**Tape-guided waiter robot for restaurants**

**Who and why**
- Restaurants short of staff want dishes carried to the table by a friendly human figure that guests notice.
- We are a small maker of sheet-metal and formed-plastic machines. We sell 150 a year through dealers, who deliver, set up and repair them.

**What it does**
- Staff load one tray and pick a table; guests lift the dishes off.
- It follows 30 mm magnetic floor tape and stops at 13.56 MHz cards laid on the tape.

**Targets**
- Payload 10 kg: two dishes side by side, each 244 x 286 x 72 mm on a 172 x 214 mm foot
- Tray rim 900 to 1,150 mm high; the tray's surface comes out for washing
- Figure 1.4 to 1.8 m tall, at most 650 mm wide
- Turns on the spot within a 1.4 m circle, dishes included
- At most 60 kg empty, so that two people can lift it
- At least 0.7 m/s; brakes to rest within 0.5 m on a dry, level floor
- An 8-hour shift of driving and waiting; 24 V, for our dealers' chargers

**Floor and people**
- 3 mm door strips, also from standstill; ramps of 1:12
- Stays on its wheels when someone leans on the tray's front edge with 100 N
- Notices people at leg height and at tray height
- A stop button that still works when one of its contacts fails

**Service**
- Dealers reach batteries and electronics with hand tools, with the figure standing

**Limits of our shop**
- No glass-fibre lay-up
- Tooling money for one small injection mould

## Design

**What the tray asks of everything below it**

The tray sets the loads. Two dishes side by side have feet 420 mm across, so I make the tray 464 mm wide and 292 deep, with a floor 446 wide. It is held in front of the body, its centre 313 mm ahead of the figure's axis and its front edge 459 mm ahead.

Payload and tray unit weigh about 130 N, which gives 130 x 0.313 = 41 N m at the shoulders. A person leaning with 100 N on the front edge adds 46 N m. I budget 50 kg for the robot, but a sum over the pieces comes nearer 55, so I take 65 kg, or 640 N, loaded. I estimate the loaded centre of mass 35 mm ahead of the axis and 510 mm up.

**A figure that doesn't move**

Jointed arms could hand dishes over, but the two shoulders would have to hold 41 N m all day, from the battery. Guests lift the dishes off themselves, so arms, neck and waist are fixed. Only the base moves.

**Where the wheels go**

Drive wheels amidships with castors before and behind would give the tightest turn, about 1.04 m across the dishes. But when a strip lifts the castors, drive wheels between them lose their load. I put two 63 mm castors in the front corners and two 106 mm drive wheels 105 mm behind the axis. No wheel then stands between two others. The price is a turning circle of 1.23 m.

Moving forward, the castors touch the floor 145 mm ahead of the axis. A 100 N lean tips with 100 x 0.314 = 31 N m, against 640 x 0.110 = 70 N m that holds the robot down. Two rollers at the front edge, 4 mm above the floor, catch a harder push. Two acetal skids, 12 mm above it, catch a push backward.

**Drive**

A 1:12 ramp takes 640/12 = 53 N, and rolling about 13 N more. At a 53 mm wheel radius that is 1.75 N m per wheel; each 24 V, 40 W gearmotor is rated at 2 N m and peaks at 5.3. At 150 rpm the robot does 0.83 m/s.

Two such motors end to end measure 306 mm, and the wheels' inner faces stand 370 mm apart. The 32 mm left at each side would just hold an output shaft, without bearings. So one motor lies ahead of the axle line and one behind it, and each drives its wheel through a 1:1 toothed belt. Peak belt pull is 5.3/0.0191 = 277 N.

The 12 mm axles run in two 6201 bearings each, which keep the robot's weight off the gearheads. The motor brackets have slots: 9 mm toward the axle to hook the belt on, 2 mm away to tension it.

**The load path: arms, bar, column, plate**

The shells carry no tray load. Each arm hides a bent 19.05 x 2.5 mm tube in S355. A lean on one front corner puts 116 N on the nearer arm, 459 mm out; with its half of the tray that makes 74 N m, or 74,000/478 = 155 MPa; S355 yields at 355. The 12 mm hole for the tray's lead, 200 mm from the front edge, leaves 204 mm³ to take 27 N m, or about 130 MPa. A square steel bar joins the shoulders, and dowels keep the tray level.

The bar sits on a 38.1 x 63.5 x 1.5 mm column, deep side toward the tray. Stress is only about 20 MPa, at the panel's screw holes; stiffness decides. With a lean, the column bends 0.85 mm at the waist, and I estimate as much again from the plate below. Turned the other way, the column alone would bend 1.9 mm, nearly all the play there. Under the column is one 6.35 mm steel plate that carries everything else.

**Skin without lay-up**

The skirt is 934 mm tall, far beyond our one small mould. At 150 a year, formed ABS suits it: halves with 4 mm walls for skirt and torso, 3 mm for head and arms. That asks for sections that fall away from the parting plane, so the bodies are round at their sides. Skirt, torso and arm halves are bonded over backing strips, then filled and painted. The head's halves are screwed, so they open for the eyes.

The mould goes to the glossy red shoulder cap, shaped to fit either side. Hands and waist band are printed in PETG, collar and ear caps in nylon powder.

The skirt stands on the chassis and the torso on the column. If they were joined, the skirt would take the column's bending. A band in the torso slides inside the skirt instead, with 2 mm of play all round. A lean uses about 1.7 mm of that, so a trial build must show whether the formed halves leave the rest free; if they touch, the band must be smaller.

**The tray**

A bent aluminium carrier bolts to risers on the arm tubes. Four rubber buffers hold a stainless deck with a rail, and a black polypropylene tray lifts out for washing.

**Seeing and stopping**

The tray reaches about 210 mm beyond the skirt, so sensors in the skirt alone would see a standing person too late. Two ultrasonic sensors sit in the skirt and two in the carrier, with two infrared switches under the tray's front corners. The tape sensor and card reader hang 25 mm above the floor on aluminium, which leaves the tape's field alone.

Only the rear wheels brake, and braking takes load off them. At a grip of 0.6 I expect 1.16 m/s2, so 0.83²/(2 x 1.16) = 0.30 m. The infrared switches are set to 600 mm. The stop button has two contacts, each holding its own relay; the relays lie in series before the motors.

**Power and leads**

Two 12 V, 22 Ah sealed lead-acid blocks hold 528 Wh. A shift at an average of 35 W takes 280 Wh. They sit low and rearward, against the tray's weight.

All boards but the eyes' sit on a panel on the column. Motor leads go down through the chassis. A loom climbs the column to keyed plugs behind the touch screen, and the tray's lead runs inside the left arm, whose bores pass its 8 mm plug.

Bought in are motors, wheels, castors, belts, bearings, batteries, sensors, screens and switches.

**Building and opening it**

Column, running gear, panel and batteries go on the bare plate. The skirt drops over the column and is screwed from below. The torso follows with the shoulder bar inside it, then arms, tray, collar and head.

For service, four screws free the rear hatch. Its 244 x 414 mm window shows the main boards and passes a 181 mm wide battery. Four more free the touch screen, with the plugs behind it.

**Check against the brief**

- Payload and two dishes: they fit; arm strength met, 155 of 355 MPa with a lean. Droop at the tray to be tested.
- Tray rim: met, 1,044 mm; the tray lifts out.
- Height and width: met, 1,602 and 566 mm.
- Turning circle: met, 1.23 m with dishes.
- Mass: 50 to 55 kg estimated, without the longer plate and skirt and the spring brakes, for which as little as 5 kg is left; to be weighed with them.
- Speed: met, 0.83 m/s.
- Braking: 0.30 m estimated, plus reaction time; to be tested. Wet floors take about 0.43 m.
- Shift: 280 of 528 Wh, without the current that holds the spring brakes off; to be tested with them. Non-stop driving at 65 W would take 520 Wh and leave nothing. 24 V: met.
- Ramp: torque met, 1.75 of 2 N m, or 1.75 x 70/65 = 1.9 if the robot grows to 60 kg empty, with the peak of 5.3 in hand; the skids clear it by about 2 mm. There is no holding brake, so it must not be parked on a slope. Each motor needs a spring-applied brake, released only while both relays are in; its length, current and hand release have to be worked out.
- 3 mm strip from rest: on the limit, to be tested. The castors need 358 x 0.47 = 168 N and the drive wheels grip with 282 x 0.6 = 169 N. Castors farther forward will carry less; if they still stick, they must be larger. Higher strips need a bevel.
- Lean of 100 N: met by estimate; the castors become the pivot at about 220 N.
- Tape and cards: both sensors are in place, with slots to set their gap; following and reading at 0.83 m/s have yet to be tried.
- People sensed at both heights: sensors are in place; coverage to be tested.
- Stop button: missed if the braking relay's contact fails; the rest to be tested. Either contact takes the full supply off the motors, but only one of the relays also brakes them. If that relay stays in, the robot coasts, with a trickle left through the charging resistor. At 13/65 = 0.2 m/s2 that takes 0.83²/(2 x 0.2) = 1.7 m on the level. Down a 1:12 ramp the slope pulls with 53 N against those 13, and the robot can speed up, so this too waits for the spring brakes.
- Service with the figure standing: partly met. Batteries, boards and plugs are reached through hatch and screen. The tape sensor and card reader hang under the plate, so the robot must first be raised on blocks. Both must come out with it on its wheels: the tape sensor by a flap in the hem, the card reader, shut in between the motors, by an opening in the plate under the batteries. Flap and opening are still to be worked out. The brake resistor and fuse holder have nuts behind the panel; reaching those is to be tested. The front screen's four screws are driven from inside the skirt, through holes about 270 to 325 mm above the hatch's window; reaching those is to be tested too, and if a dealer's key can't get there, the screws must be driven from the front.

The narrow base is the main weakness. Loaded, a shove of about 75 N at the shoulders from behind, or a child hanging on a tray corner, can still overturn it. The castors must stand farther forward and apart, under a longer plate and skirt; how far has to be worked out for both cases, and it adds mass.

Not yet in the model that follows:
- The castors' wider stance and the spring brakes: no robot is released without them.
- The way out for the two floor sensors: dealers need it, so this too must be in before release.

design.py (build123d, millimetres) builds the pieces and their assembly, and ends with product, the parts list, where each made piece names the folder of its shop programs. Its other words: bodies: what moves as one, the first standing still; joins: how the copies of a body hold; joints: a tree, each at 0 in the pose drawn; couples: gears, screws, belts and cables; rolls: how it runs on the floor; cables: drawn only; order: each copy with the way it comes from, and how far; show: about six seconds of the product at work; along: threaded on before the wire is fixed; in_place: wound, tied or threaded where it sits; carries: the load of its use; yearly: how many are made in a year; spec: the ratings, loads, sizes and flows of such a product; drives: what moves each axis; tools: tool points with their payload. Part 1 of 4:

FILE: design.py
"""Tape-guided restaurant waiter robot: a rigid figure with one tray on a hidden two-wheel drive. It faces -y."""
import functools
import math

from build123d import *


LOW = (Align.CENTER, Align.CENTER, Align.MIN)
HIGH = (Align.CENTER, Align.CENTER, Align.MAX)
SIDES = (1, -1)
FRONT, BACK = -1, 1
GLUE = 0.15  # bond line
SEAM = GLUE / 2  # how far a shell's trimmed edge stands back from a joint
CLEAR = {3: 3.4, 4: 4.5, 5: 5.5, 6: 6.6, 8: 9, 10: 11}  # ISO 273 clearance holes
CLINCH = {5: (6.4, 8.7, 2)}  # self-clinching nuts: hole, body, height
DOWEL_PRESS, DOWEL_PLAY = 0.02, 0.02  # reamed so much under or over a dowel

# A row is (z, half width, depth to the front, depth to the back, fullness)
BODY_WALL = 4
HEM_Z, WAIST_Z, NECK_Z = 30, 965, 1345
WAIST = (104, 82, 82, 5)
WAIST_GAP = 2  # the skirt stands on the chassis and the torso on the column; a spigot slides between them
BAND_Z, BAND_T, BAND_PLAY, BAND_LEAD = (948, 990), 4.5, 2, (6, 1.2)  # that spigot: bottom and top, wall, play in the skirt, lead-in
SKIRT_STRIP_W, SKIRT_STRIP_T, SKIRT_STRIP_Z = 40, 3, (34, 936)  # behind the skirt's seams
STRIP_T, STRIP_GLUE, TORSO_STRIP_W, HEAD_STRIP_W, ARM_STRIP_W = 2.5, 0.2, 26, 26, 18  # behind the other seams
FLANK_STRIP_Z, SHOULDER_STRIP_FROM, HEAD_STRIP_Z = (992, 1178), (50, 1252), 1396
ELBOW_STRIP_ENDS, CROOK_STRIP_ENDS = (-158, 135), (-140, 104)  # along the chord across the elbow
HEAD_PAD, HEAD_LOCK_Y, HEAD_LOCK_Z = (6, 14), 8, 1499  # the head's halves are screwed to their strips under the ear caps, and open for the eyes
SKIRT = [(0, 254, 220, 220, 2.8), (30, 273, 239, 239, 2.8), (52, 281, 247, 247, 2.8), (90, 283, 250, 250, 2.8), (170, 279, 246, 246, 2.8),
         (270, 270, 237, 237, 2.7), (390, 254, 221, 221, 2.6), (500, 237, 204, 204, 2.6), (600, 215, 184, 184, 2.6), (700, 188, 160, 160, 2.6),
         (800, 155, 131, 131, 2.8), (870, 130, 106, 106, 3.3), (915, 110, 87, 87, 4.4), (934, *WAIST), (995, *WAIST)]
NECK_R = 42
TORSO = [(945, *WAIST), (996, *WAIST), (1020, 109, 86, 91, 4.4), (1050, 117, 90, 95, 4), (1090, 130, 94, 97, 4), (1140, 139, 96, 97, 4),
         (1190, 150, 94, 97, 4), (1232, 150, 87, 94, 4), (1258, 146, 78, 82, 3.6), (1272, 134, 71, 72, 3), (1281, 108, 66, 65, 2.5),
         (1288, 78, 60, 58, 2.2), (1295, 54, 49, 48, 2), (1305, 43, 43, 43, 2), (1318, NECK_R, NECK_R, NECK_R, 2), (1365, NECK_R, NECK_R, NECK_R, 2)]
BACK_FLAT = 85  # flat on the back for the touch screen and the buttons
HEART_Z = 1125
HEART = [(0, 63), (14, 67), (36, 77), (62, 80), (86, 71), (102, 50), (109, 20), (106, -14), (94, -46), (74, -74), (49, -97), (24, -113), (0, -121)]  # right half
HEART_RISE = [(46, 105), (74, 100), (96, 94), (108, 88), (116, 80), (125, 62), (132, 38), (135, 8)]  # (reach to the front, size in per cent)
PAD, PAD_WALL = (140, 96, 16), 3  # seat of the front screen: width, height, corner
PAD_Y, SCREEN_Z = -146, 854
COLLAR = [(1268, 82, 68, 66, 2.2), (1290, 81, 65, 63, 2.2), (1310, 87, 67, 67, 2.1), (1343, 101, 74, 77, 2), (1372, 115, 81, 87, 2)]
COLLAR_FOOT = [(1262, 118, 73, 74, 2.7), (1272, 111, 70, 70, 2.6), (1283, 96, 67, 66, 2.4), (1292, 86, 66, 64, 2.2), (1301, 84, 66, 65, 2.1)]  # its outside blends into the shoulders
COLLAR_RIM = [(-85, 1300), (0, 1343), (95, 1360)]  # (y, z), seen from the side
COLLAR_WALL = 3
HEAD_WALL, VISOR_T = 3, 2
HEAD_STUB_Z = 1325
HEAD = [(41, 1362), (45, 1372), (61, 1383), (82, 1399), (98, 1417), (113, 1445), (121, 1487), (112, 1532), (84, 1572), (46, 1594), (0, 1602)]  # (radius, z)
VISOR_TOP, VISOR_BOTTOM, VISOR_LAP = 1540, 1420, 7
VISOR_CORNER, VISOR_CHEEK, VISOR_CORNER_R = (104, 1522), (68, 1437), 12  # (x, z)
VISOR_EDGE_Y = -26
EAR_Z, EAR_R, EAR_BAND, EAR_TIP, EAR_WALL, EAR_BLEND = 1491, 39, 132, 145, 2.5, 16
EAR_PEG, EAR_PEG_Y, EAR_HOLE, EAR_BARB, EAR_SLIT = 8, 18, 8.3, 0.4, (2, 20)  # slit pegs that snap into both halves of the head and pull out by hand
SHOULDER_Z, ARM_X, FOREARM_Z, ELBOW_R = 1215, 175, 952, 45
STUB_R, STUB_X = 38, 160  # sleeve root under the shoulder cap
ARM_WALL, ARM_TOP, WRIST_Y = 3, 1144, -235
ARM = [(-14, 32, 35), (0, 32, 35), (80, 32, 34), (147, 31, 33), (218, 31, 32), (290, 28, 28), (340, 24, 24), (386, 21, 19), (424, 21, 19)]  # (run from the top, half width, half depth)
CAP_ROOT, CAP_WALL, CAP_DRAFT = 136, 2.5, 1.2
CAP = [(1138, 77, 51, 51, 2.7), (1146, 83, 56, 56, 2.7), (1172, 86, 59, 59, 2.7), (1200, 83, 59, 59, 2.7), (1230, 77, 57, 57, 2.7),
       (1251, 68, 52, 52, 2.7), (1264, 56, 43, 43, 2.6), (1271, 36, 28, 28, 2.4), (1274, 12, 9, 9, 2.2)]
PALM = [(0, 21, 19, 19, 2), (14, 23, 20, 19, 2.1), (40, 34, 30, 18, 2.8), (75, 40, 31, 17, 3.2), (108, 41, 30, 13, 3.4), (124, 39, 29, -6, 3.4)]  # (run from the wrist, half width, up, down, fullness)
FINGERS = [(-29, 160), (-10, 176), (10, 182), (29, 174)]  # (across, tip from the wrist)
FINGER_R, HAND_SPIGOT = 9, 16
THUMB = ((22, 42), (52, 78), (57, 108))  # (across, run) of root, joint and tip
CLIP_H, CLIP_T, CLIP_BARB, CLIP_L = 20, 4, 0.8, 26  # the shoulder cap's clip on the support
PLUG_T = 8
SCARF_TAIL_LEFT = [(-11, -136, 1164, 3, 2), (-13, -132, 1175, 13, 3), (-18, -121, 1195, 24, 3.5), (-19, -108, 1225, 27, 4), (-13, -99, 1258, 16, 4), (-8, -92, 1281, 6, 4)]
SCARF_TAIL_RIGHT = [(8, -92, 1281, 6, 4), (17, -99, 1255, 11, 4), (27, -108, 1222, 15, 4), (36, -121, 1195, 15, 3.5), (49, -131, 1172, 9, 3), (56, -135, 1158, 2.5, 2)]
SCARF_BAND = [(5, -88, 1296, 4, 4), (8, -85, 1310, 5, 3.5), (19, -72, 1326, 8, 3), (32, -49, 1341, 9, 3), (39, -23, 1353, 8, 2.5), (44, 0, 1356, 7, 2.5), (39, 23, 1356, 7, 2.5), (23, 39, 1356, 7, 2.5)]
SCARF = SCARF_TAIL_LEFT + [(-x, *rest) for x, *rest in SCARF_BAND] + [(0, 45, 1356, 7, 2.5)] + SCARF_BAND[::-1] + SCARF_TAIL_RIGHT  # (x, y, z, half width, half thickness)
SCARF_RING, SCARF_RING_AT = (10, 4.6, 2.5, 11), (0, -88, 1296)  # bore's half width and half depth, wall, height

# ---- Tray
TRAY_Y, TRAY_W, TRAY_D, TRAY_R = -313, 462, 290, 15
CARRIER_Z, CARRIER_W, CARRIER_D, CARRIER_H, CARRIER_T = 980, 450, 280, 27, 2.28  # aluminium, to keep weight off the arms' ends
BUFFER_D, BUFFER_H, BUFFER_STUD, BUFFER_GRID = 25, 30, 12, (250, 210)
DECK_T, RAIL_H = 1.52, 28
RAIL_SEAM = 0.3  # at the back
DECK_Z = CARRIER_Z + CARRIER_T + BUFFER_H
RAIL_TOP = DECK_Z + DECK_T + RAIL_H
TRAY_WALL, TRAY_DRAFT, TRAY_RIM, TRAY_FLOOR_R = 2, 6, 6, 5
BUMPER_T, BUMPER_W = 3, 10
DISH, DISH_FOOT, DISH_H, DISH_X, DISH_Y, DISH_WALL = (244, 286), (172, 214), 72, 124, -322, 3
SONAR_D, SONAR_FACE, SONAR_L, SONAR_BODY, SONAR_GRIP = 19, 22, 20, 16, 0.6
TRAY_SONAR_X, TRAY_SONAR_Z = 90, 995
SKIRT_SONAR_X, SKIRT_SONAR_Z = 108, 335
INFRARED, INFRARED_X, INFRARED_Y = (12, 22, 24), 210, -428
SCREEN, SCREEN_GLASS, SCREEN_HOLES = (172, 118, 24), (154, 90), (100, 56)
INFRARED_HOLES = 14
SCREEN_PLUG_AT, SCREEN_LEAD_AT = (114, -160, SCREEN_Z), (76, 913)
HAND_LEAD_Y, LEAD_HOLE, TRAY_PLUG_AT = -259, 10, (140, -330)
PLUG_D, PLUG_L, ARM_LEAD_HOLE, ARM_LEAD_BORE = 8, 32, 12, 9.5  # in-line plugs; every bore on the way through the arm passes one

# ---- Chassis and drive
CHASSIS, CHASSIS_T, CHASSIS_TOP = (520, 452, 205), 6.35, 128
UNDER = CHASSIS_TOP - CHASSIS_T
THIN, BRACKET_T, LIGHT_T, PLATE_T = 1.52, 3.04, 1.9, 7.94  # stock steel sheet, aluminium sheet and steel plate
BEND_R = {THIN: 2, LIGHT_T: 2, CARRIER_T: 2.5, BRACKET_T: 3.5}
WHEEL_D, WHEEL_W, WHEEL_HUB_D, TRACK = 106, 30, 86, 400
AXLE_Y, AXLE_Z, AXLE_D, AXLE_COLLAR = 105, WHEEL_D / 2, 12, 16
AXLE_PRESS, AXLE_PLAY = 0.01, 0.03
BEARING_D, BEARING_W, BEARING_RING = 32, 10, 18.4  # 6201-2RS
BEARING_SEAT = BEARING_D - 0.02  # N7
GUARD_D, GUARD_L, GUARD_BORE = 25, 11, 12.1
PULLEY_X, PULLEY_L, PULLEY_HUB, PULLEY_HUB_L, PULLEY_FLANGE, PULLEY_FLANGE_T = 63, 28, 27, 8, 42, 1.5
BELT_PITCH, BELT_W, BELT_TEETH, PULLEY_TEETH = 5, 15, 54, 24  # HTD 270-5M-15
PULLEY_R = PULLEY_TEETH * BELT_PITCH / math.tau
BELT_SPAN = (BELT_TEETH - PULLEY_TEETH) * BELT_PITCH / 2
BELT_X = PULLEY_X + (PULLEY_HUB_L + PULLEY_L) / 2
WHEEL_X = (TRACK - WHEEL_W) / 2
INNER_BEARING_X, OUTER_BEARING_X = PULLEY_X + PULLEY_L + GUARD_L, WHEEL_X - GUARD_L - BEARING_W
AXLE_X, AXLE_END = PULLEY_X - 3, WHEEL_X + WHEEL_W - 0.5
KEY, KEY_L, KEY_DEPTH, KEY_HUB_DEPTH = 4, 16, 2.5, 1.8  # DIN 6885 A
KEY_X = (PULLEY_X + PULLEY_L / 2, WHEEL_X + 11)
CLIP_GROOVE, CLIP_GROOVE_W = 11.5, 1.1  # DIN 471, 12 x 1
END_THREAD_L, END_WASHER = 13, (15, 5.3, 1.2)  # ISO 7093 M5
BLOCK_T, BLOCK_W, BLOCK_EAR_W, BLOCK_EAR_T, BLOCK_BOLT, BLOCK_MOUTH, BLOCK_FILLET, BLOCK_CHAMFER = 16, 44, 78, 12, 31, 26, 3.5, 0.4
BLOCK_H = UNDER - AXLE_Z
BLOCK_X = (INNER_BEARING_X + BEARING_W - BLOCK_T / 2, OUTER_BEARING_X + BLOCK_T / 2)
MOTOR_X, GEARHEAD, GEARHEAD_L, GEARHEAD_PCD, GEARHEAD_OFFSET, GEARHEAD_BOSS = 58, 80, 42, 94, 15, 30  # 80 mm gearhead frame
MOTOR_D, MOTOR_L, ENCODER_D, ENCODER_L, SHAFT_D, SHAFT_L = 72, 96, 44, 15, 10, 32
GEARHEAD_HOLES = [(-GEARHEAD_OFFSET + a * GEARHEAD_PCD / math.sqrt(8), b * GEARHEAD_PCD / math.sqrt(8)) for a in SIDES for b in SIDES]
MOUNT_W, MOUNT_DROP, MOUNT_REACH, MOUNT_BOLT = 90, 29, 54, (42, 14)
BELT_SLACK, BELT_TAKE_UP = 9, 2  # the motor slides toward the axle until the belt lifts over a flange, and away to tension it
MOUNT_TIP = BELT_SPAN - BLOCK_EAR_W / 2 - BELT_SLACK - 1  # toward the axle, so that it then clears the bearing block
# The castors stand in the front corners and the drive wheels in the rear ones, so that no strip or ramp takes the load off the drive wheels
CASTOR_X, CASTOR_Y = 110, -166  # as far out as they can swing inside the hem
CASTOR_D, CASTOR_W, CASTOR_H, CASTOR_TRAIL, CASTOR_HUB, CASTOR_AXLE, FORK_T = 63, 22, 92, 21, 28, 8, 2.5
CASTOR_RACE, CASTOR_COLLAR, CASTOR_STEM = (44, 9), (22, 6), (10, 50)  # (across, height); the stem is M10
CASTOR_SPACER = 30, 10.5, UNDER - CASTOR_H
# Two rollers at the front edge and two skids at the back catch the robot if it is pushed over its wheels; the rollers lead it up a ramp, and the skids clear one of 1:12
ROLLER_D, ROLLER_W, ROLLER_GAP, ROLLER_Y, ROLLER_PLAY = 40, 13, 4, -210, 0.2
ROLLER_Z = ROLLER_GAP + ROLLER_D / 2
ROLLER_SCREW, ROLLER_SCREW_HEAD, ROLLER_THREAD_L = (8, 16), (13, 5.5, 4), 11  # ISO 7379 M6: shoulder; head's diameter, height and socket
POST, POST_GAP, POST_BOLT_X, POST_THREAD_L = (50.8, 19.05), ROLLER_Z - 10, 16, 22  # flat bar that carries the rollers
SKID_X, SKID_T, SKID_GAP, SKID_SEAT, SKID_BOLT_Y, SKID_THREAD_L = 126, 12, 12, (170, 212), (180, 202), 16
SKID_TOE, SKID_RAKE, SKID_R = (230, 27), 45, 7  # its toe reaches under the hem to (y, z); the sole rises toward the front
SENSOR_GAP, HANGER_W, HANGER_FOOT, HANGER_PITCH, HANGER_BOLT, HANGER_SLOT = 25, 40, 30, 22, 19, 14
GUIDE, GUIDE_Y, GUIDE_HANGER_X = (160, 20, 30), -92, 55  # just behind the castors' swing, and ahead of the motors' magnets
READER, READER_AT, SENSOR_SCREW_Z = (60, 44, 24), (0, AXLE_Y + 20), 38  # between the wheels, over the cards that lie on the tape
SMALL_GROMMET = 14, 10
GROMMET_HOLE, GROMMET_BORE, CHASSIS_LEADS = 24, 18, [(-135, AXLE_Y - BELT_SPAN), (138, 88), (134, -55)]
BATTERY, BATTERY_Y, BATTERY_POST = (181, 77, 167), 140, (78, 26)  # 12 V 22 Ah block
CRADLE_LIP, STRAP_W, STRAP_FOOT_X, STRAP_TIP_X, STRAP_BOLT, STRAP_SLOT, STRAP_PLAY = 18, 44, 124, 42, (112, 11), 9.5, 0.2
STRAP_PAD_L, STRAP_PAD_T, STRAP_SQUEEZE = 42, 5, 1.5
STRAP_LEG_X = BATTERY[0] / 2 + STRAP_PLAY + BRACKET_T / 2
BATTERY_Z = CHASSIS_TOP + THIN
TERMINAL_D, TERMINAL_H, BOOT_D, BOOT_H, BOOT_BORE = 12, 7, 17, 22, 8.4
TERMINAL_Z = BATTERY_Z + BATTERY[2] - 3
LEAD_TURN, MOTOR_LEAD_TURN = 62, 85  # leads to the floor turn aside so far above the terminals
LINK_FUSE, LINK_FUSE_AT = (14, 36, 14), (BATTERY_POST[0], BATTERY_Y, TERMINAL_Z + 28)  # it hangs in the short link between two posts
LUG_ANGLES, LUG_W, LUG_H, LUG_T, LUG_R, LUG_LEAN = (39, 106, 141), 60, 45, 4, 190, 3.9  # pads curved to the skirt, bonded at a gauged height over the hem
LUG_FOOT, LUG_BOLT, LUG_INSERT_L = (44, 22, 17), 33, 12  # reach, width and height of the foot that stands on the chassis
HATCH_Z, HATCH, HATCH_T, HATCH_WINDOW, HATCH_SCREWS = 350, (286, 456), 3, (244, 414, 20), (134, 160)
SWITCH_AT, SOCKET_AT, SWITCH_D, SOCKET_D = (-45, 625), (45, 625), 12, 20
SWITCH_BODY, SWITCH_TABS = (21, 29, 22), (11, 16)  # two poles side by side
SPEAKER_AT, SPEAKER_W, SPEAKER_PITCH, GRILLE_D, GRILLE_PITCH = (0, 720), 66, 53, 4, 11

# ---- Frame
COLUMN, COLUMN_WALL, BAR, BAR_WALL, TUBE_R = (38.1, 63.5), 1.5, 31.75, 2, 3  # the column is deep toward the tray, whose load bends it
COLUMN_BACK = BAR / 2
COLUMN_Y = COLUMN_BACK - COLUMN[1] / 2
FOOT, FOOT_BOLTS, FOOT_Y = (112, 150), (84, 122), -20
CROWN, CROWN_T, CROWN_BOLT_X, CROWN_DOWEL_X = (102, 74), 9.53, 27, 42
DOWEL_D, CROWN_DOWEL_L, FLANGE_DOWEL_L, BAR_DOWEL_HOLE = 6, 16, 12, 6.2  # they set the shoulder bar square and the tray level
PLATE_DOWEL_HOLES = (DOWEL_D + DOWEL_PLAY, 6.2)  # the reamed one locates a shoulder plate, the drilled one only clocks it
COLUMN_Z, COLUMN_TOP = CHASSIS_TOP + PLATE_T, SHOULDER_Z - BAR / 2 - CROWN_T
BAND_Y = WAIST[1] - BODY_WALL - GLUE - BAND_T
YOKE_W, YOKE_TOP, YOKE_H, YOKE_Y = 70, 993, 28, BAND_Y - 0.5
WAIST_SCREW_X, WAIST_SCREW_Z, LOOM_Y, TIE_Z = 22, 977, 36, (700, 870, 1095)
LOOM_PLUGS = {"Stop": (-40, 42, 1150), "Eye": (-14, 42, 1172), "Start": (34, 42, 1150), "Shoulder": (70, 42, 1165)}  # behind the touch screen, which is fitted last
BAR_SLEEVE, SLEEVE_PLAY = (12, 8.5, BAR - BAR_WALL), 0.1  # sleeves keep the screws from crushing the tubes
PANEL_SLEEVE_D, PANEL_SLEEVE_WALL, PANEL_SLEEVE_L, PANEL_SLEEVE_HOLE = 9.525, 1.5, COLUMN[1] - COLUMN_WALL, 9.7  # stock tube
SUPPORT_D, SUPPORT_WALL, SUPPORT_TOP, SUPPORT_END, SHOULDER_T = 19.05, 2.5, 1203, -338, 4.76
SUPPORT_SEAT, RISER_WELD = SUPPORT_D + 0.4, 4  # printed bores, bonded on the tube where it is bare; room for the riser's fillets
RISER_W, RISER_L, RISER_Y, RISER_PITCH, RISER_THREAD_L = 12.7, 70, -303, 50, 11  # carries the tray on the support, through the hand
RISER_Z = FOREARM_Z + SUPPORT_D / 2
RISER_H = CARRIER_Z - RISER_Z
PLATE_X = ARM_X - SUPPORT_D / 2 - SHOULDER_T
BAR_X, BAR_LEAD_X = PLATE_X - PLATE_T, 70
FLANGE_D, FLANGE_PCD, FLANGE_BORE, PLATE_TAIL = 66, 52, 14, 49
RING_D, RING_BORE, RING_Z, RING_H, RING_CHAMFER, RING_THREAD_L = 75.6, 50.8, 1325, 55, 1, 10
NECK_SCREW_DZ, NECK_SCREW_ANGLE, HEAD_SCREW_ANGLE, RING_SCREW_X = 10, 35, 60, 31.5  # the head's screws lie under the scarf
EYE_X, EYE_Z, EYE_Y, EYE_D, EYE_HOLE, EYE_RING = 28, 1485, -72, 54, 12, 21
EYE_BRACKET, EYE_BRACKET_W = [(10, 0), (-22, 0), (EYE_Y, 65), (EYE_Y, 128)], 82  # (y, height over the neck ring)
TOUCH_Z, TOUCH, TOUCH_WINDOW, TOUCH_HOLES = 1172, (192, 128, 6), (170, 106, 8), (180, 116)
BUTTON_X, BUTTON_Z, STOP_HOLE, START_HOLE, STOP_TRAVEL = 34, 1062, 22.5, 19.5, 5
START_SEAL, START_SQUEEZE = (22, 19, 2), 0.5

# ---- Electronics; all of it. Places on the panel and on the boards are as seen from the hatch
PANEL, PANEL_Z, PANEL_LIP, PANEL_BOLT = (250, 290), 460, 16, 132
STANDOFF_L, STANDOFF_D, BOARD_T, BOARD_EDGE, PLUG_H = 12, 4.2, 1.6, 5, 7
DRIVER, DRIVER_AT = (108, 104), (62, -84)
CONVERTER, CONVERTER_AT = (100, 80), (-60, -80)
CONTROLLER, CONTROLLER_AT = (150, 90), (-35, 20)
MODULE, MODULE_HOLES, VOICE_AT, RADIO_AT = (50, 36), 42, (-75, 105), (75, 105)
FUSE_AT, FUSE, FUSE_HOLES = (106, 20), (22, 56, 18), 46
BRAKE_AT, BRAKE, BRAKE_HOLES, BRAKE_EAR, BRAKE_PINS = (68, 25), (14, 50, 15), (21.4, 39.7), (29, 10, 2.5), 70  # 50 W resistor; the panel is its heat sink
DRIVER_PLUGS = {"battery": (44, 0), "left motor": (-20, -44), "right motor": (14, -44), "stop": (28, 44), "control": (-22, 45), "converter": (44, 24), "brake": (-10, 23)}
CONVERTER_PLUGS = {"supply": (38, 18), "controller": (0, 32), "screen": (-28, 32)}
CONTROLLER_PLUGS = {"power": (-52, -37), "left encoder": (-33, -37), "right encoder": (-14, -37), "guide": (6, -37), "reader": (25, -37), "driver": (50, -37),
                    "voice": (-54, 37), "touch": (-34, 37), "start and eyes": (-8, 37), "tray": (22, 37), "radio": (50, 37),
                    "left sonar": (-64, 12), "right sonar": (-64, -12), "charger": (64, 12)}
RED, BLACK, GREY, WHITE = "red rubber", "black rubber", "grey rubber", "white rubber"  # cable sheaths


# ======== Sculpted bodies

def through(rows, count):
    """Rows at even steps, on curves that pass through the given ones and never overshoot them."""
    steps = [math.hypot(b[0] - a[0], max(abs(v - u) for u, v in zip(a[1:4], b[1:4]))) for a, b in zip(rows, rows[1:])]
    rates = [[(v - u) / h for u, v in zip(a, b)] for a, b, h in zip(rows, rows[1:], steps)]
    slopes = [rates[0], *([2 * p * q / (p + q) if p * q > 0 else 0 for p, q in zip(a, b)] for a, b in zip(rates, rates[1:])), rates[-1]]
    out = []
    for i in range(count):
        s, k = i * sum(steps) / (count - 1), 0
        while k < len(steps) - 1 and s > steps[k]:
            s, k = s - steps[k], k + 1
        t, h = s / steps[k], steps[k]
        out.append([(1 + 2 * t) * (1 - t) ** 2 * a + t * (1 - t) ** 2 * h * p + t * t * (3 - 2 * t) * b + t * t * (t - 1) * h * q
                    for a, b, p, q in zip(rows[k], rows[k + 1], slopes[k], slopes[k + 1])])
    return out


def oval(z, half, front, back, fullness, count=32):
    """Points round a section: round at the sides, for draft, and flatter at front and back."""
    points = []
    for k in range(count):
        c, s, r = -math.sin(k * math.tau / count), math.cos(k * math.tau / count), 1
        for _ in range(20):
            r /= (abs(r * c) ** fullness + (r * s) ** 2) ** (1 / fullness)
        points.append(Vector(half * r * c, (back if s > 0 else front) * r * s, z))
    return points


def lofted(rings, inset=0):
    """A smooth solid through rings of points, its surface moved inward by inset. The end rings stay flat."""
    last = len(rings) - 1
    if inset:
        inward = lambda i, k: (rings[min(i + 1, last)][k] - rings[max(i - 1, 0)][k]).cross(rings[i][(k + 1) % len(rings[i])] - rings[i][k - 1]).normalized()
        moved = [[p + inward(i, k) * inset for k, p in enumerate(ring)] for i, ring in enumerate(rings)]
        for i in (0, last):
            a, b, c = rings[i][:: len(rings[i]) // 3][:3]
            normal = (b - a).cross(c - a).normalized()
            level = sum(p.dot(normal) for p in moved[i]) / len(moved[i])
            moved[i] = [p + normal * (level - p.dot(normal)) for p in moved[i]]
        rings = moved
    return Solid.make_loft([Wire([Edge.make_spline(ring, periodic=True, parameters=list(range(len(ring) + 1)))]) for ring in rings])


def body(rows, inset=0, count=30):
    return lofted([oval(*row) for row in through(rows, count)], inset)


def slab(x=(-600, 600), y=(-600, 600), z=(-600, 1800)):
    """The room between the given bounds."""
    lows, highs = zip(sorted(x), sorted(y), sorted(z))
    return Solid.make_box(*(b - a for a, b in zip(lows, highs)), Plane(lows))


@functools.cache
def skirt_rows():
    return through(SKIRT, 64)


def skirt_row(z):
    a, b = next((a, b) for a, b in zip(skirt_rows(), skirt_rows()[1:]) if a[0] <= z <= b[0])
    return [u + (v - u) * (z - a[0]) / (b[0] - a[0]) for u, v in zip(a, b)]


def skirt_point(x, z, side):
    _, half, depth, _, fullness = skirt_row(z)
    return Vector(x, side * depth * math.sqrt(1 - abs(x / half) ** fullness), z)


def on_skirt(x, z, side):
    """The plane that touches the skirt's outside at x and z, on its front or back: x level, z outward."""
    along, up = skirt_point(x + 2, z, side) - skirt_point(x - 2, z, side), skirt_point(x, z + 9, side) - skirt_point(x, z - 9, side)
    return Plane(skirt_point(x, z, side), along * -side, along.cross(up) * -side)


def skirt_fall(x, z, side, offsets):
    """How far the skirt's outside falls away from that plane, at most, at the given offsets from its origin."""
    plane = on_skirt(x, z, side)
    spots = [plane.from_local_coords((u, v, 0)) for u, v in offsets]
    return max((spot - skirt_point(spot.X, spot.Z, side)).dot(plane.z_dir) for spot in spots)


@functools.cache
def skirt_loft(inset):
    return lofted([oval(*row) for row in skirt_rows()], inset)


def skirt_body(side, inset):
    """One half of the skirt as a solid, longer at both ends than it is trimmed."""
    with BuildPart() as half:
        add(skirt_loft(inset))
        add(slab(y=(0, side * 400)), mode=Mode.INTERSECT)
    return half.part


@functools.cache
def torso_loft(inset):
    return body(TORSO, inset, 60)


def heart_body(inset):
    outline = HEART + [(-x, z) for x, z in HEART[-2:0:-1]]
    rings = []
    for reach, size in through(HEART_RISE, 18):
        soft = max(0, 1 - size / 80)  # the outline melts into a round crown
        rings.append([Vector(x * f, -reach, HEART_Z + z * f) for x, z in outline[::-1] for f in [size / 100 * (1 - soft + soft * 100 / math.hypot(x, z))]])
    return lofted(rings, inset)


def torso_body(side, inset):
    """One half of the torso as a solid; neck, waist and sleeve roots run past their trim."""
    with BuildPart() as half:
        add(torso_loft(inset))
        with Locations(Location((0, 0, SHOULDER_Z), (0, 90, 0)) * Rot(0, 0, -90 * side)):
            Cylinder(STUB_R - inset, 2 * STUB_X + 40)
        add(slab(y=(0, -400 if side == FRONT else BACK_FLAT - inset)), mode=Mode.INTERSECT)
        if side == FRONT:
            add(heart_body(inset))
    return half.part


@functools.cache
def head_body(inset):
    ends = [Vector(0, 1), Vector(-1, 0)]
    line = Edge.make_spline([Vector(*point) for point in HEAD], ends, scale=False)
    points = [line @ (k / 48) + Vector(0, 0, 1).cross(line % (k / 48)) * inset for k in range(48)] + [Vector(0, HEAD[-1][1] - inset)]
    with BuildPart() as head:
        with BuildSketch(Plane.XZ):
            with BuildLine():
                add(Edge.make_spline(points, ends, scale=False))
                Polyline(points[-1], (0, HEAD_STUB_Z), (points[0].X, HEAD_STUB_Z), points[0])
            make_face()
        revolve(axis=Axis.Z)
    return head.part


def cap_body(inset):
    """The shoulder cap as a solid, from its root outward; it narrows that way for draft."""
    middle, taper = (CAP[0][0] + CAP[-1][0]) / 2, math.tan(math.radians(CAP_DRAFT)) / CAP[2][2]
    rings = [[Vector(CAP_ROOT + p.X, p.Y * (1 - taper * p.X), p.Z - (p.Z - middle) * taper * p.X) for p in oval(*row)] for row in through(CAP, 20)]
    with BuildPart() as cap:
        add(lofted(rings, inset))
        add(slab(x=(CAP_ROOT - 1, 300)), mode=Mode.INTERSECT)
        if inset:
            split(bisect_by=Plane((CAP_ROOT, 0, CAP[0][0] + inset), z_dir=(taper * (CAP[0][0] - middle), 0, 1)))
            floor = cap.faces().filter_by(GeomType.PLANE).sort_by(Axis.Z)[0]
            fillet([edge for edge in floor.edges() if edge.geom_type != GeomType.LINE and edge.center().X > CAP_ROOT], CAP_WALL / 2)
    return cap.part


def arm_ring(run, half_width, half_depth):
    """Points round the arm, so far down its centre line: down the upper arm, round the elbow, then forward."""
    upper = ARM_TOP - FOREARM_Z - ELBOW_R
    turn = min(max(run - upper, 0) / ELBOW_R, math.pi / 2)
    beyond = max(run - upper - ELBOW_R * math.pi / 2, 0)
    centre = Vector(0, ELBOW_R * (math.cos(turn) - 1) - beyond, ARM_TOP - min(run, upper) - ELBOW_R * math.sin(turn))
    outward = Vector(0, math.cos(turn), -math.sin(turn))
    return [centre + Vector(half_width * math.sin(a), 0, 0) + outward * half_depth * math.cos(a) for a in ((k + 0.5) * math.tau / 16 for k in range(16))]


@functools.cache
def arm_body(inset):
    return lofted([arm_ring(*row) for row in through(ARM, 44)], inset)


def visor_window():
    (x, z), cheek = VISOR_CORNER, VISOR_CHEEK
    with BuildSketch() as window:
        with BuildLine():
            ThreePointArc((-x, z), (0, VISOR_TOP), (x, z))
            chin = ThreePointArc((-cheek[0], cheek[1]), (0, VISOR_BOTTOM), cheek)
            TangentArc(cheek, (x, z), tangent=chin % 1)
            TangentArc((-cheek[0], cheek[1]), (-x, z), tangent=-(chin % 0))
        make_face()
        fillet(window.vertices().group_by(Axis.Y)[-1], VISOR_CORNER_R)
    return window.sketch


# ======== Places

def facing(point, way):
    """A place whose z points the given way."""
    return Location(Plane(point, z_dir=way))


def on_head(way, y, z):
    """The place on the head's outside at y and z, on its left or right; z points outward."""
    return facing(*max(head_body(0).find_intersection_points(Axis((0, y, z), (1, 0, 0))), key=lambda hit: way * hit[0].X))


def grid(across, along):
    return [(a * across / 2, b * along / 2) for a in SIDES for b in SIDES]


def board_holes(size):
    return grid(size[0] - 2 * BOARD_EDGE, size[1] - 2 * BOARD_EDGE)


def lug_place(angle):
    """On the chassis, a bond line inside the skirt; x points outward."""
    ring = oval(*skirt_row(CHASSIS_TOP + LUG_H / 2), 360)
    outward = (ring[angle + 1] - ring[angle - 1]).cross(Vector(0, 0, 1)).normalized()
    foot = ring[angle] - outward * (BODY_WALL + STRIP_GLUE - LUG_H / 2 * math.tan(math.radians(LUG_LEAN)))
    return Location(Plane((foot.X, foot.Y, CHASSIS_TOP), outward, (0, 0, 1)))


def xy(place):
    return place.position.X, place.position.Y


UP, DOWN, AHEAD, BEHIND = (0, 0, 1), (0, 0, -1), (0, -1, 0), (0, 1, 0)
FLIP, ALONG_X = Rot(180, 0, 0), Rot(0, 90, 0)
HALF_TURNS = [Rot(0, 0, 0), Rot(0, 0, 180)]  # the robot's left (+x), then its right
DRIVES = [Pos(0, AXLE_Y, AXLE_Z) * turn for turn in HALF_TURNS]
MOTORS = [drive * Pos(MOTOR_X, -BELT_SPAN, 0) for drive in DRIVES]
PULLEYS = [drive * Pos(PULLEY_X, y, 0) * ALONG_X for y in (0, -BELT_SPAN) for drive in DRIVES]
BEARINGS = [drive * Pos(x, 0, 0) * ALONG_X for drive in DRIVES for x in (INNER_BEARING_X, OUTER_BEARING_X)]
BLOCKS = [drive * Pos(x, 0, 0) * Rot(0, 0, turn) * Plane.YZ.location for drive in DRIVES for x, turn in ((INNER_BEARING_X + BEARING_W, 0), (OUTER_BEARING_X, 180))]
BLOCK_BOLTS = [drive * Pos(x, side * BLOCK_BOLT, BLOCK_H - BLOCK_EAR_T) * FLIP for drive in DRIVES for x in BLOCK_X for side in SIDES]
MOUNT_BOLTS = [motor * Pos(MOUNT_BOLT[0], side * MOUNT_BOLT[1], BLOCK_H - BRACKET_T) * FLIP for motor in MOTORS for side in SIDES]
CASTORS = [Pos(side * CASTOR_X, CASTOR_Y, CASTOR_H) * Rot(0, 0, -90) for side in SIDES]
POST_PLACE = Pos(0, ROLLER_Y, UNDER)
POST_BOLTS = [POST_PLACE * Pos(side * POST_BOLT_X, 0, CHASSIS_T) for side in SIDES]
ROLLER_SEATS = [facing((side * POST[0] / 2, 0, ROLLER_Z - UNDER), (side, 0, 0)) for side in SIDES]  # on the post's edges
ROLLERS = [POST_PLACE * seat for seat in ROLLER_SEATS]
SKID_BOLTS = [Pos(side * SKID_X, y, CHASSIS_TOP) for side in SIDES for y in SKID_BOLT_Y]
FOOT_SCREWS = [(x, FOOT_Y + y) for x, y in grid(*FOOT_BOLTS)]
STRIP_ENDS = [Vector(skirt_row(z)[1] - BODY_WALL, 0, z) for z in SKIRT_STRIP_Z]
STRIP_PLANE, STRIP_L = Plane(STRIP_ENDS[0], STRIP_ENDS[1] - STRIP_ENDS[0], (STRIP_ENDS[0] - STRIP_ENDS[1]).cross(Vector(BEHIND))), round((STRIP_ENDS[1] - STRIP_ENDS[0]).length)
HANGERS = [Pos(*at, UNDER) for at in ((GUIDE_HANGER_X, GUIDE_Y), (-GUIDE_HANGER_X, GUIDE_Y), READER_AT)]
HANGER_BOLTS = [hanger * Pos(side * HANGER_PITCH / 2, -HANGER_BOLT, -LIGHT_T) * FLIP for hanger in HANGERS for side in SIDES]
LUGS = [lug_place(side * angle) for side in SIDES for angle in LUG_ANGLES]
STRAP_BOLTS = [(x, BATTERY_Y + y) for x, y in grid(2 * STRAP_BOLT[0], 2 * STRAP_BOLT[1])]
STRAPS = [Pos(0, BATTERY_Y, BATTERY_Z) * turn for turn in HALF_TURNS]
BATTERIES = [place * Pos(0, BATTERY[1] / 2, 0) for place in STRAPS]
TERMINALS = [battery * Pos(side * BATTERY_POST[0], BATTERY_POST[1], TERMINAL_Z - BATTERY_Z) for battery in BATTERIES for side in SIDES]
PANEL_PLACE = Location(Plane((0, COLUMN_BACK, PANEL_Z), (-1, 0, 0), BEHIND))
BOARD_HOLES = [(at[0] + u, at[1] + v) for size, at in ((DRIVER, DRIVER_AT), (CONVERTER, CONVERTER_AT), (CONTROLLER, CONTROLLER_AT)) for u, v in board_holes(size)]
BOARD_HOLES += [(at[0] + side * MODULE_HOLES / 2, at[1]) for at in (VOICE_AT, RADIO_AT) for side in SIDES]
FUSE_SCREWS = [(FUSE_AT[0], FUSE_AT[1] + side * FUSE_HOLES / 2) for side in SIDES]
BRAKE_SCREWS = [(BRAKE_AT[0] + side * BRAKE_HOLES[0] / 2, BRAKE_AT[1] + side * BRAKE_HOLES[1] / 2) for side in SIDES]
HATCH_PLANES = [on_skirt(x, HATCH_Z + z, BACK) for x, z in grid(2 * HATCH_SCREWS[0], 2 * HATCH_SCREWS[1])]
SKIRT_SONARS = [on_skirt(side * SKIRT_SONAR_X, SKIRT_SONAR_Z, FRONT) for side in SIDES]
TRAY_SONARS = [Plane((side * TRAY_SONAR_X, TRAY_Y - CARRIER_D / 2, TRAY_SONAR_Z), z_dir=AHEAD) for side in SIDES]
SWITCH_PLANE, SOCKET_PLANE, SPEAKER_PLANE = (on_skirt(*at, BACK) for at in (SWITCH_AT, SOCKET_AT, SPEAKER_AT))
SCREEN_LEAD_PLANE = on_skirt(*SCREEN_LEAD_AT, FRONT)
SPEAKER_HOLES = grid(SPEAKER_PITCH, SPEAKER_PITCH)
SPEAKER_SEAT = BODY_WALL + skirt_fall(*SPEAKER_AT, BACK, grid(SPEAKER_W - 4, SPEAKER_W - 4))
GRILLE = [((i + j / 2) * GRILLE_PITCH, j * GRILLE_PITCH * math.sqrt(0.75)) for i in range(-2, 3) for j in range(-2, 3) if abs(i + j) < 3]
BACK_PLACE = Location(Plane((0, BACK_FLAT, 0), (-1, 0, 0), BEHIND))
STOP_PLACE, START_PLACE = (BACK_PLACE * Pos(side * BUTTON_X, BUTTON_Z) for side in SIDES)
TOUCH_PLACE = BACK_PLACE * Pos(0, TOUCH_Z)
SCREEN_PLACE = Pos(0, PAD_Y, SCREEN_Z) * Plane.XZ.location
SHOULDERS = [turn * Pos(PLATE_X, 0, SHOULDER_Z) * Plane.YZ.location for turn in HALF_TURNS]
FLANGE_HOLES = [(FLANGE_PCD / 2 * math.sin(k * math.tau / 3), FLANGE_PCD / 2 * math.cos(k * math.tau / 3)) for k in range(3)]
FLANGE_DOWELS = [(side * FLANGE_PCD / 2, 0) for side in SIDES]
ARMS = [Pos(side * ARM_X, 0, 0) for side in SIDES]
ELBOW_PLANE, CROOK_PLANE = (Plane((0, -ELBOW_R, FOREARM_Z + ELBOW_R), (0, 1, 1), (0, side, -side)) for side in SIDES)
CARRIER_BOLTS = [(x, RISER_Y + y) for x, y in grid(2 * ARM_X, RISER_PITCH)]
BUFFERS = [(x, TRAY_Y + y) for x, y in grid(*BUFFER_GRID)]
INFRARED_SCREWS = [(side * INFRARED_X, INFRARED_Y + way * INFRARED_HOLES / 2) for side in SIDES for way in SIDES]
NECK_SCREWS = [Rot(0, 0, side * NECK_SCREW_ANGLE) * facing((0, -NECK_R, NECK_Z - NECK_SCREW_DZ), AHEAD) for side in SIDES]
HEAD_SCREWS = {side: [Rot(0, 0, way * HEAD_SCREW_ANGLE) * facing((0, side * (HEAD[0][0] + 0.15), NECK_Z + NECK_SCREW_DZ), (0, side, 0)) for way in SIDES] for side in (FRONT, BACK)}
RING_SCREWS = NECK_SCREWS + HEAD_SCREWS[FRONT] + HEAD_SCREWS[BACK]
HEAD_LOCKS = {side: [on_head(way, side * HEAD_LOCK_Y, HEAD_LOCK_Z) for way in SIDES] for side in (FRONT, BACK)}
HEAD_LOCK_SCREWS = HEAD_LOCKS[FRONT] + HEAD_LOCKS[BACK]
RING_TOP = RING_Z + RING_H
EYES = [Pos(side * EYE_X, EYE_Y + LIGHT_T / 2, EYE_Z) * Plane.XZ.location for side in SIDES]
EYE_POSTS = [eye * Pos(0, side * EYE_HOLE) for eye in EYES for side in SIDES]


def waist_screws(side):
    return [facing((way * WAIST_SCREW_X, side * (WAIST[1] + 0.1), WAIST_SCREW_Z), (0, side, 0)) for way in SIDES]


def shell_holes(shell, side):
    """The holes that are drilled in a shell after trimming: (place on its outside, diameter)."""
    if shell == "skirt":
        if side == FRONT:
            holes = [(plane.location, SONAR_D) for plane in SKIRT_SONARS] + [(SCREEN_LEAD_PLANE.location, LEAD_HOLE)]
            return holes + [(facing(skirt_point(x, SCREEN_Z + z, FRONT), AHEAD), LEAD_HOLE) for x, z in grid(*SCREEN_HOLES)]  # for the driver, behind the screen's seat
        holes = [(plane.location, 5) for plane in HATCH_PLANES] + [(SWITCH_PLANE.location, SWITCH_D + 0.5), (SOCKET_PLANE.location, SOCKET_D + 0.5)]
        return holes + [(SPEAKER_PLANE.location * Pos(*at), d) for spots, d in ((SPEAKER_HOLES, CLEAR[3]), (GRILLE, GRILLE_D)) for at in spots]
    if shell == "torso":
        holes = [(place, CLEAR[5]) for place in waist_screws(side)]
        if side == FRONT:
            return holes + [(place, CLEAR[4]) for place in NECK_SCREWS]
        return holes + [(STOP_PLACE, STOP_HOLE), (START_PLACE, START_HOLE)] + [(TOUCH_PLACE * Pos(*at), 4) for at in grid(*TOUCH_HOLES)]
    if shell == "head":
        reach = math.sqrt(max(HEAD)[0] ** 2 - EAR_PEG_Y ** 2)
        holes = [(place, CLEAR[4]) for place in HEAD_SCREWS[side]] + [(place, CLEAR[3]) for place in HEAD_LOCKS[side]]
        return holes + [(facing((way * reach, side * EAR_PEG_Y, EAR_Z), (way, 0, 0)), EAR_HOLE) for way in SIDES]
    return [(plane.offset(GLUE + HATCH_T).location, CLEAR[4]) for plane in HATCH_PLANES]


def drills(shell, side):
    return [Solid.make_cylinder(d / 2, 16, Plane(place * Pos(0, 0, -10))) for place, d in shell_holes(shell, side)]


SWITCH_SEAT = BODY_WALL + skirt_fall(*SWITCH_AT, BACK, grid(*SWITCH_BODY[:2]))
SOCKET_SEAT = BODY_WALL + skirt_fall(*SOCKET_AT, BACK, [(15, 0), (-15, 0)])
SPEAKER_SCREWS = [SPEAKER_PLANE.location * Pos(u, v, -skirt_fall(*SPEAKER_AT, BACK, [(u - math.copysign(2.9, u), v)])) for u, v in SPEAKER_HOLES]
SET_SCREWS = [pulley * facing((0, -bore / 2 - 6, PULLEY_HUB_L / 2), AHEAD) for pulley, bore in zip(PULLEYS, (AXLE_D, AXLE_D, SHAFT_D, SHAFT_D))]
GUARDS = [drive * Pos(x, 0, 0) * Rot(0, turn, 0) for drive in DRIVES for x, turn in ((INNER_BEARING_X, -90), (OUTER_BEARING_X + BEARING_W, 90))]
WHEELS = [drive * Pos(WHEEL_X, 0, 0) * ALONG_X for drive in DRIVES]
LUG_SCREWS = [lug * Pos(-LUG_BOLT, 0, -CHASSIS_T) * FLIP for lug in LUGS]
WAIST_SCREWS = waist_screws(FRONT) + waist_screws(BACK)
BAR_BOLTS = [Pos(side * CROWN_BOLT_X, 0, SHOULDER_Z + BAR / 2) for side in SIDES]
PANEL_BOLTS = [PANEL_PLACE * Pos(0, side * PANEL_BOLT) for side in SIDES]
DISHES = [Pos(side * DISH_X, DISH_Y, DECK_Z + DECK_T + TRAY_WALL) for side in SIDES]


def on_panel(at, height=STANDOFF_L):
    return PANEL_PLACE * Pos(*at, height)


# ======== Shells and covers

def make_skirt_front():
    with BuildPart() as skirt:
        add(skirt_body(FRONT, 0))
        add(slab(y=(-SEAM, -400), z=(HEM_Z, WAIST_Z - WAIST_GAP / 2)), mode=Mode.INTERSECT)
        add(skirt_body(FRONT, BODY_WALL), mode=Mode.SUBTRACT)
        add(drills("skirt", FRONT), mode=Mode.SUBTRACT)
    return skirt.part


def make_skirt_back():  # hatch window, speaker holes, switch and socket
    with BuildPart() as skirt:
        add(skirt_body(BACK, 0))
        add(slab(y=(SEAM, 400), z=(HEM_Z, WAIST_Z - WAIST_GAP / 2)), mode=Mode.INTERSECT)
        add(skirt_body(BACK, BODY_WALL), mode=Mode.SUBTRACT)
        with BuildSketch(Plane.XZ):
            with Locations((0, HATCH_Z)):
                RectangleRounded(*HATCH_WINDOW)
        extrude(amount=-300, mode=Mode.SUBTRACT)
        add(drills("skirt", BACK), mode=Mode.SUBTRACT)
    return skirt.part


def make_skirt_strip():
    """It lies along x, from the hem to the waist, and is arched toward +z."""
    with BuildPart() as strip:
        add(STRIP_PLANE.to_local_coords(skirt_loft(BODY_WALL + GLUE)))
        add(slab(x=(0, STRIP_L), y=(-SKIRT_STRIP_W / 2, SKIRT_STRIP_W / 2), z=(-30, 200)), mode=Mode.INTERSECT)
        add(STRIP_PLANE.to_local_coords(skirt_loft(BODY_WALL + GLUE + SKIRT_STRIP_T)), mode=Mode.SUBTRACT)
    return strip.part


def make_skirt_lug():
    """A pad that is bonded to the skirt, on a gusseted foot; x points outward."""
    (reach, width, height), lean = LUG_FOOT, LUG_H * math.tan(math.radians(LUG_LEAN))
    with BuildPart() as lug:
        with BuildSketch(Plane.XZ):
            Polygon((-LUG_T, 0), (0, 0), (-lean, LUG_H), (-lean - LUG_T, LUG_H), align=None)
        revolve(axis=Axis((-LUG_R, 0, 0), UP))
        Box(2 * reach, LUG_W, LUG_H, align=LOW, mode=Mode.INTERSECT)
        with BuildSketch(Plane.XZ):
            Polygon((-reach, 0), (-LUG_T / 2, 0), (-lean - LUG_T / 2, LUG_H - LUG_T), (-lean - LUG_T * 1.5, LUG_H - LUG_T), (-reach, height), align=None)
        extrude(amount=width / 2, both=True)
        with Locations((-LUG_BOLT, 0)):
            Cylinder(7 / 2, LUG_INSERT_L + 2, align=LOW, mode=Mode.SUBTRACT)  # for an M6 insert
    return lug.part


def make_hatch():
    with BuildPart() as hatch:
        with BuildSketch(Plane.XZ):
            with Locations((0, HATCH_Z)):
                Rectangle(*HATCH)
        extrude(amount=-300)
        add(skirt_loft(-GLUE - HATCH_T).rotate(Axis.Z, 180), mode=Mode.INTERSECT)
        add(skirt_loft(-GLUE).rotate(Axis.Z, 180), mode=Mode.SUBTRACT)
        add(drills("hatch", BACK), mode=Mode.SUBTRACT)
    return hatch.part


def make_screen_seat():
    with BuildPart() as seat:
        for wall, mode in ((0, Mode.ADD), (PAD_WALL, Mode.SUBTRACT)):
            with BuildSketch(Plane(SCREEN_PLACE).offset(-wall)):
                RectangleRounded(PAD[0] - 2 * wall, PAD[1] - 2 * wall, PAD[2] - wall)
            extrude(amount=-75, mode=mode)
        add(skirt_loft(-GLUE), mode=Mode.SUBTRACT)
        with Locations(*[SCREEN_PLACE * Pos(*at) for at in grid(*SCREEN_HOLES)]):
            Hole(CLEAR[3] / 2, PAD_WALL)
    return seat.part


def torso_half(side):
    with BuildPart() as torso:
        add(torso_body(side, 0))
        add(slab(x=(-STUB_X, STUB_X), y=(side * SEAM, side * 400), z=(WAIST_Z + WAIST_GAP / 2, NECK_Z - SEAM)), mode=Mode.INTERSECT)
        add(torso_body(side, BODY_WALL), mode=Mode.SUBTRACT)
        add(drills("torso", side), mode=Mode.SUBTRACT)
    return torso.part


def make_torso_front():
    return torso_half(FRONT)


def make_torso_back():
    with BuildPart() as torso:
        add(torso_half(BACK))
        with BuildSketch(Plane(TOUCH_PLACE)):
            RectangleRounded(*TOUCH_WINDOW)
        extrude(amount=2 * BODY_WALL, both=True, mode=Mode.SUBTRACT)
    return torso.part


def backing_strip(shape, wall, room):
    """The layer that lies against the inside of a shell, within a room across its seam."""
    with BuildPart() as strip:
        add(shape(wall + STRIP_GLUE))
        add(room, mode=Mode.INTERSECT)
        add(shape(wall + STRIP_GLUE + STRIP_T), mode=Mode.SUBTRACT)
    return strip.part


def make_flank_strip():
    return backing_strip(torso_loft, BODY_WALL, slab(x=(0, 200), y=(-TORSO_STRIP_W / 2, TORSO_STRIP_W / 2), z=FLANK_STRIP_Z))


def make_shoulder_strip():
    return backing_strip(torso_loft, BODY_WALL, slab(x=(SHOULDER_STRIP_FROM[0], 200), y=(-TORSO_STRIP_W / 2, TORSO_STRIP_W / 2), z=(SHOULDER_STRIP_FROM[1], NECK_Z)))


def waist_outline(inset):
    ring = oval(0, *WAIST)
    points = [p + Vector(UP).cross(ring[(k + 1) % len(ring)] - ring[k - 1]).normalized() * inset for k, p in enumerate(ring)]
    return Face(Wire([Edge.make_spline(points, periodic=True, parameters=list(range(len(ring) + 1)))]))

def make_waist_band():  # bonded in the torso across both seams; its lower half slides in the skirt
    (bottom, top), step, spigot = BAND_Z, WAIST_Z + WAIST_GAP / 2, BODY_WALL + BAND_PLAY
    with BuildPart() as band:
        for z, inset in ((bottom, spigot + BAND_LEAD[1]), (bottom + BAND_LEAD[0], spigot), (step, spigot), (step + 1, BODY_WALL + GLUE), (top, BODY_WALL + GLUE)):
            with BuildSketch(Plane.XY.offset(z)):
                add(waist_outline(inset))
        loft(ruled=True)
        with BuildSketch(Plane.XY.offset(bottom)):
            add(waist_outline(WAIST[1] - BAND_Y + 0.3))
            Rectangle(YOKE_W + 4, 2 * BAND_Y)  # flats for the waist bracket
        extrude(amount=top - bottom, mode=Mode.SUBTRACT)
        with Locations(*WAIST_SCREWS):
            Hole(CLEAR[5] / 2 + 0.25, 12)
    return band.part


def make_collar():
    with BuildPart() as collar:
        add(body(COLLAR_FOOT + COLLAR[2:], 0, 16))
        with BuildSketch(Plane.YZ):
            with BuildLine():
                ThreePointArc(*COLLAR_RIM)
                Polyline(COLLAR_RIM[2], (COLLAR_RIM[2][0], COLLAR[0][0] + 3), (COLLAR_RIM[0][0], COLLAR[0][0] + 3), COLLAR_RIM[0])
            make_face()
        extrude(amount=150, both=True, mode=Mode.INTERSECT)
        add(body(COLLAR, COLLAR_WALL, 10), mode=Mode.SUBTRACT)
        fillet(collar.faces().filter_by(GeomType.CYLINDER).edges(), COLLAR_WALL * 0.35)
        add(torso_loft(-GLUE), mode=Mode.SUBTRACT)
    return collar.part


def head_half(side):
    with BuildPart() as head:
        add(head_body(0))
        add(head_body(HEAD_WALL), mode=Mode.SUBTRACT)
        add(slab(y=(-200, 0) if side == FRONT else (GLUE, 200), z=(NECK_Z + SEAM, 1700)), mode=Mode.INTERSECT)
        add(drills("head", side), mode=Mode.SUBTRACT)
    return head.part


def make_head_front():
    with BuildPart() as head:
        add(head_half(FRONT))
        with BuildSketch(Plane.XZ):
            add(visor_window())
        extrude(amount=200, mode=Mode.SUBTRACT)
    return head.part


def make_head_back():
    return head_half(BACK)


def make_head_strip():  # bonded in the head's back; a tongue for its front
    seat = HEAD_WALL + STRIP_GLUE
    with BuildPart() as pad:
        add(head_body(seat).rotate(Axis.Z, 90))
        add(slab(x=(max(HEAD)[0] - seat - HEAD_PAD[0], 200), y=(-HEAD_STRIP_W / 2, HEAD_STRIP_W / 2), z=(HEAD_LOCK_Z - HEAD_PAD[1] / 2, HEAD_LOCK_Z + HEAD_PAD[1] / 2)), mode=Mode.INTERSECT)
    with BuildPart() as room:
        add(head_body(seat + STRIP_T).rotate(Axis.Z, 90))
        add(pad.part, mode=Mode.SUBTRACT)
    with BuildPart() as strip:
        add(head_body(seat).rotate(Axis.Z, 90))
        add(slab(x=(1, 200), y=(-HEAD_STRIP_W / 2, HEAD_STRIP_W / 2), z=(HEAD_STRIP_Z, 1700)), mode=Mode.INTERSECT)
        add(room.part, mode=Mode.SUBTRACT)
        with Locations(HEAD_LOCKS[FRONT][0], HEAD_LOCKS[BACK][0]):
            Hole(4 / 2, 12)  # for M3 inserts
    return strip.part


def make_visor():
    with BuildPart() as visor:
        add(head_body(HEAD_WALL + GLUE))
        add(head_body(HEAD_WALL + GLUE + VISOR_T), mode=Mode.SUBTRACT)
        add(slab(y=(-200, VISOR_EDGE_Y), z=(VISOR_BOTTOM - VISOR_LAP, VISOR_TOP + VISOR_LAP)), mode=Mode.INTERSECT)
    return visor.part


def ear_peg(length):
    """z = 0 lies on the head's inside; the barbs have a gentle ramp in and a steep one out."""
    r, barb, tip = EAR_PEG / 2 - 0.3, EAR_HOLE / 2 + EAR_BARB, -5
    with BuildPart() as peg:
        with BuildSketch(Plane.XY.offset(tip)):
            Circle(EAR_PEG / 2)
        extrude(amount=length - tip)
        chamfer(peg.edges().group_by(Axis.Z)[0], 0.5)
        with BuildSketch(Plane.XZ):
            Polygon((0, tip + 1), (r, tip + 1), (barb, -1), (barb, -0.5), (r, 0.35), (0, 0.35), align=None)
            mirror(about=Plane.YZ)
        extrude(amount=1.2, both=True)
        with Locations((0, 0, tip)):
            Box(EAR_SLIT[0], 2 * EAR_PEG, EAR_SLIT[1], align=LOW, mode=Mode.SUBTRACT)
    return peg.part


def ear_body(inset):
    root, rise, radius = max(HEAD)[0] - 16, EAR_TIP - EAR_BAND, EAR_R - 4 - inset
    with BuildPart() as ear:
        with BuildSketch(Plane.XZ) as side:
            with BuildLine():
                Polyline((EAR_TIP - inset, EAR_Z), (root, EAR_Z), (root, EAR_Z + EAR_R + 2 - inset), (EAR_BAND - inset, EAR_Z + radius))
                RadiusArc((EAR_BAND - inset, EAR_Z + radius), (EAR_TIP - inset, EAR_Z), (rise ** 2 + radius ** 2) / (2 * rise))
            make_face()
            fillet(side.vertices().sort_by_distance((EAR_BAND - inset, EAR_Z + radius, 0))[0], EAR_BLEND - inset)
        revolve(axis=Axis((0, 0, EAR_Z), (1, 0, 0)))
    return ear.part


def make_ear_cap():
    catch = math.sqrt((max(HEAD)[0] - HEAD_WALL) ** 2 - EAR_PEG_Y ** 2) - 0.4
    with BuildPart() as pegs:
        with Locations(*[Pos(catch, side * EAR_PEG_Y, EAR_Z) * ALONG_X for side in SIDES]):
            add(ear_peg(EAR_TIP - catch))
        add(ear_body(EAR_WALL / 2), mode=Mode.INTERSECT)
    with BuildPart() as ear:
        add(ear_body(0))
        add(ear_body(EAR_WALL), mode=Mode.SUBTRACT)
        add(head_body(-GLUE).rotate(Axis.Z, 90), mode=Mode.SUBTRACT)
        add(pegs.part)
    return ear.part


def arm_half(side):
    with BuildPart() as arm:
        add(arm_body(0))
        add(slab(x=(side * SEAM, side * 100), y=(WRIST_Y + SEAM, 100), z=(0, ARM_TOP)), mode=Mode.INTERSECT)
        add(arm_body(ARM_WALL), mode=Mode.SUBTRACT)
    return arm.part


def make_arm_shell_a():
    return arm_half(1)


def make_arm_shell_b():
    return arm_half(-1)


def arm_strip(plane, ends):
    """The layer behind the arm's seam on the side that the plane faces, in that plane's axes."""
    seams = backing_strip(arm_body, ARM_WALL, slab(x=(-ARM_STRIP_W / 2, ARM_STRIP_W / 2), y=(WRIST_Y, 100), z=(0, ARM_TOP)))
    with BuildPart() as strip:
        add(plane.to_local_coords(seams).solids().sort_by(Axis.Z)[-1])
        add(slab(x=ends), mode=Mode.INTERSECT)
    return strip.part


def make_crook_strip():
    return arm_strip(CROOK_PLANE, CROOK_STRIP_ENDS)


def make_elbow_strip():
    return arm_strip(ELBOW_PLANE, ELBOW_STRIP_ENDS)


def make_arm_plug():  # centres the arm's shells on the support
    with BuildPart() as plug:
        with BuildSketch():
            Ellipse(ARM[1][1] - ARM_WALL - GLUE, ARM[1][2] - ARM_WALL - GLUE)
            Circle(SUPPORT_SEAT / 2, mode=Mode.SUBTRACT)
            Rectangle(SUPPORT_SEAT, 40, align=(Align.CENTER, Align.MIN), mode=Mode.SUBTRACT)
        extrude(amount=-PLUG_T)
    return plug.part


def make_shoulder_cap():
    with BuildPart() as cap:
        add(cap_body(0))
        add(cap_body(CAP_WALL), mode=Mode.SUBTRACT)
        for turn in HALF_TURNS:  # it fits either shoulder
            add(turn * torso_loft(-0.4), mode=Mode.SUBTRACT)
        with BuildSketch(Plane.XY.offset(CAP[0][0] - 1)):  # notch for the arm
            with Locations((ARM_X, 0)):
                Ellipse(ARM[1][1] + 0.6, ARM[1][2] + 0.6)
                Trapezoid(2 * ARM[1][2] + 4.3, 60, 90 - 1.5, rotation=-90, align=(Align.CENTER, Align.MAX))
        extrude(amount=ARM_TOP - CAP[0][0] + 1.1, mode=Mode.SUBTRACT)
    return cap.part


def make_cap_clip():  # two barbed arms that spring over the arm's support
    grip, mouth = SUPPORT_D / 2 + 0.1, SUPPORT_D / 2 - CLIP_BARB
    with BuildPart() as clip:
        with BuildSketch(Plane.XY.offset(ARM_TOP + 0.2)):  # it rests on the arm's plug
            with Locations((ARM_X - 9, 0)):
                Rectangle(70, 2 * (grip + CLIP_T), align=(Align.MIN, Align.CENTER))
            with Locations((ARM_X, 0)):
                Circle(grip, mode=Mode.SUBTRACT)
                Rectangle(CLIP_L, 2 * grip, align=(Align.MIN, Align.CENTER), mode=Mode.SUBTRACT)
                Polygon((0, mouth), (-5, mouth), (-9, mouth + 2), (-9, -mouth - 2), (-5, -mouth), (0, -mouth), align=None, mode=Mode.SUBTRACT)
        extrude(amount=CLIP_H)
        add(cap_body(CAP_WALL + GLUE), mode=Mode.INTERSECT)
    return clip.part
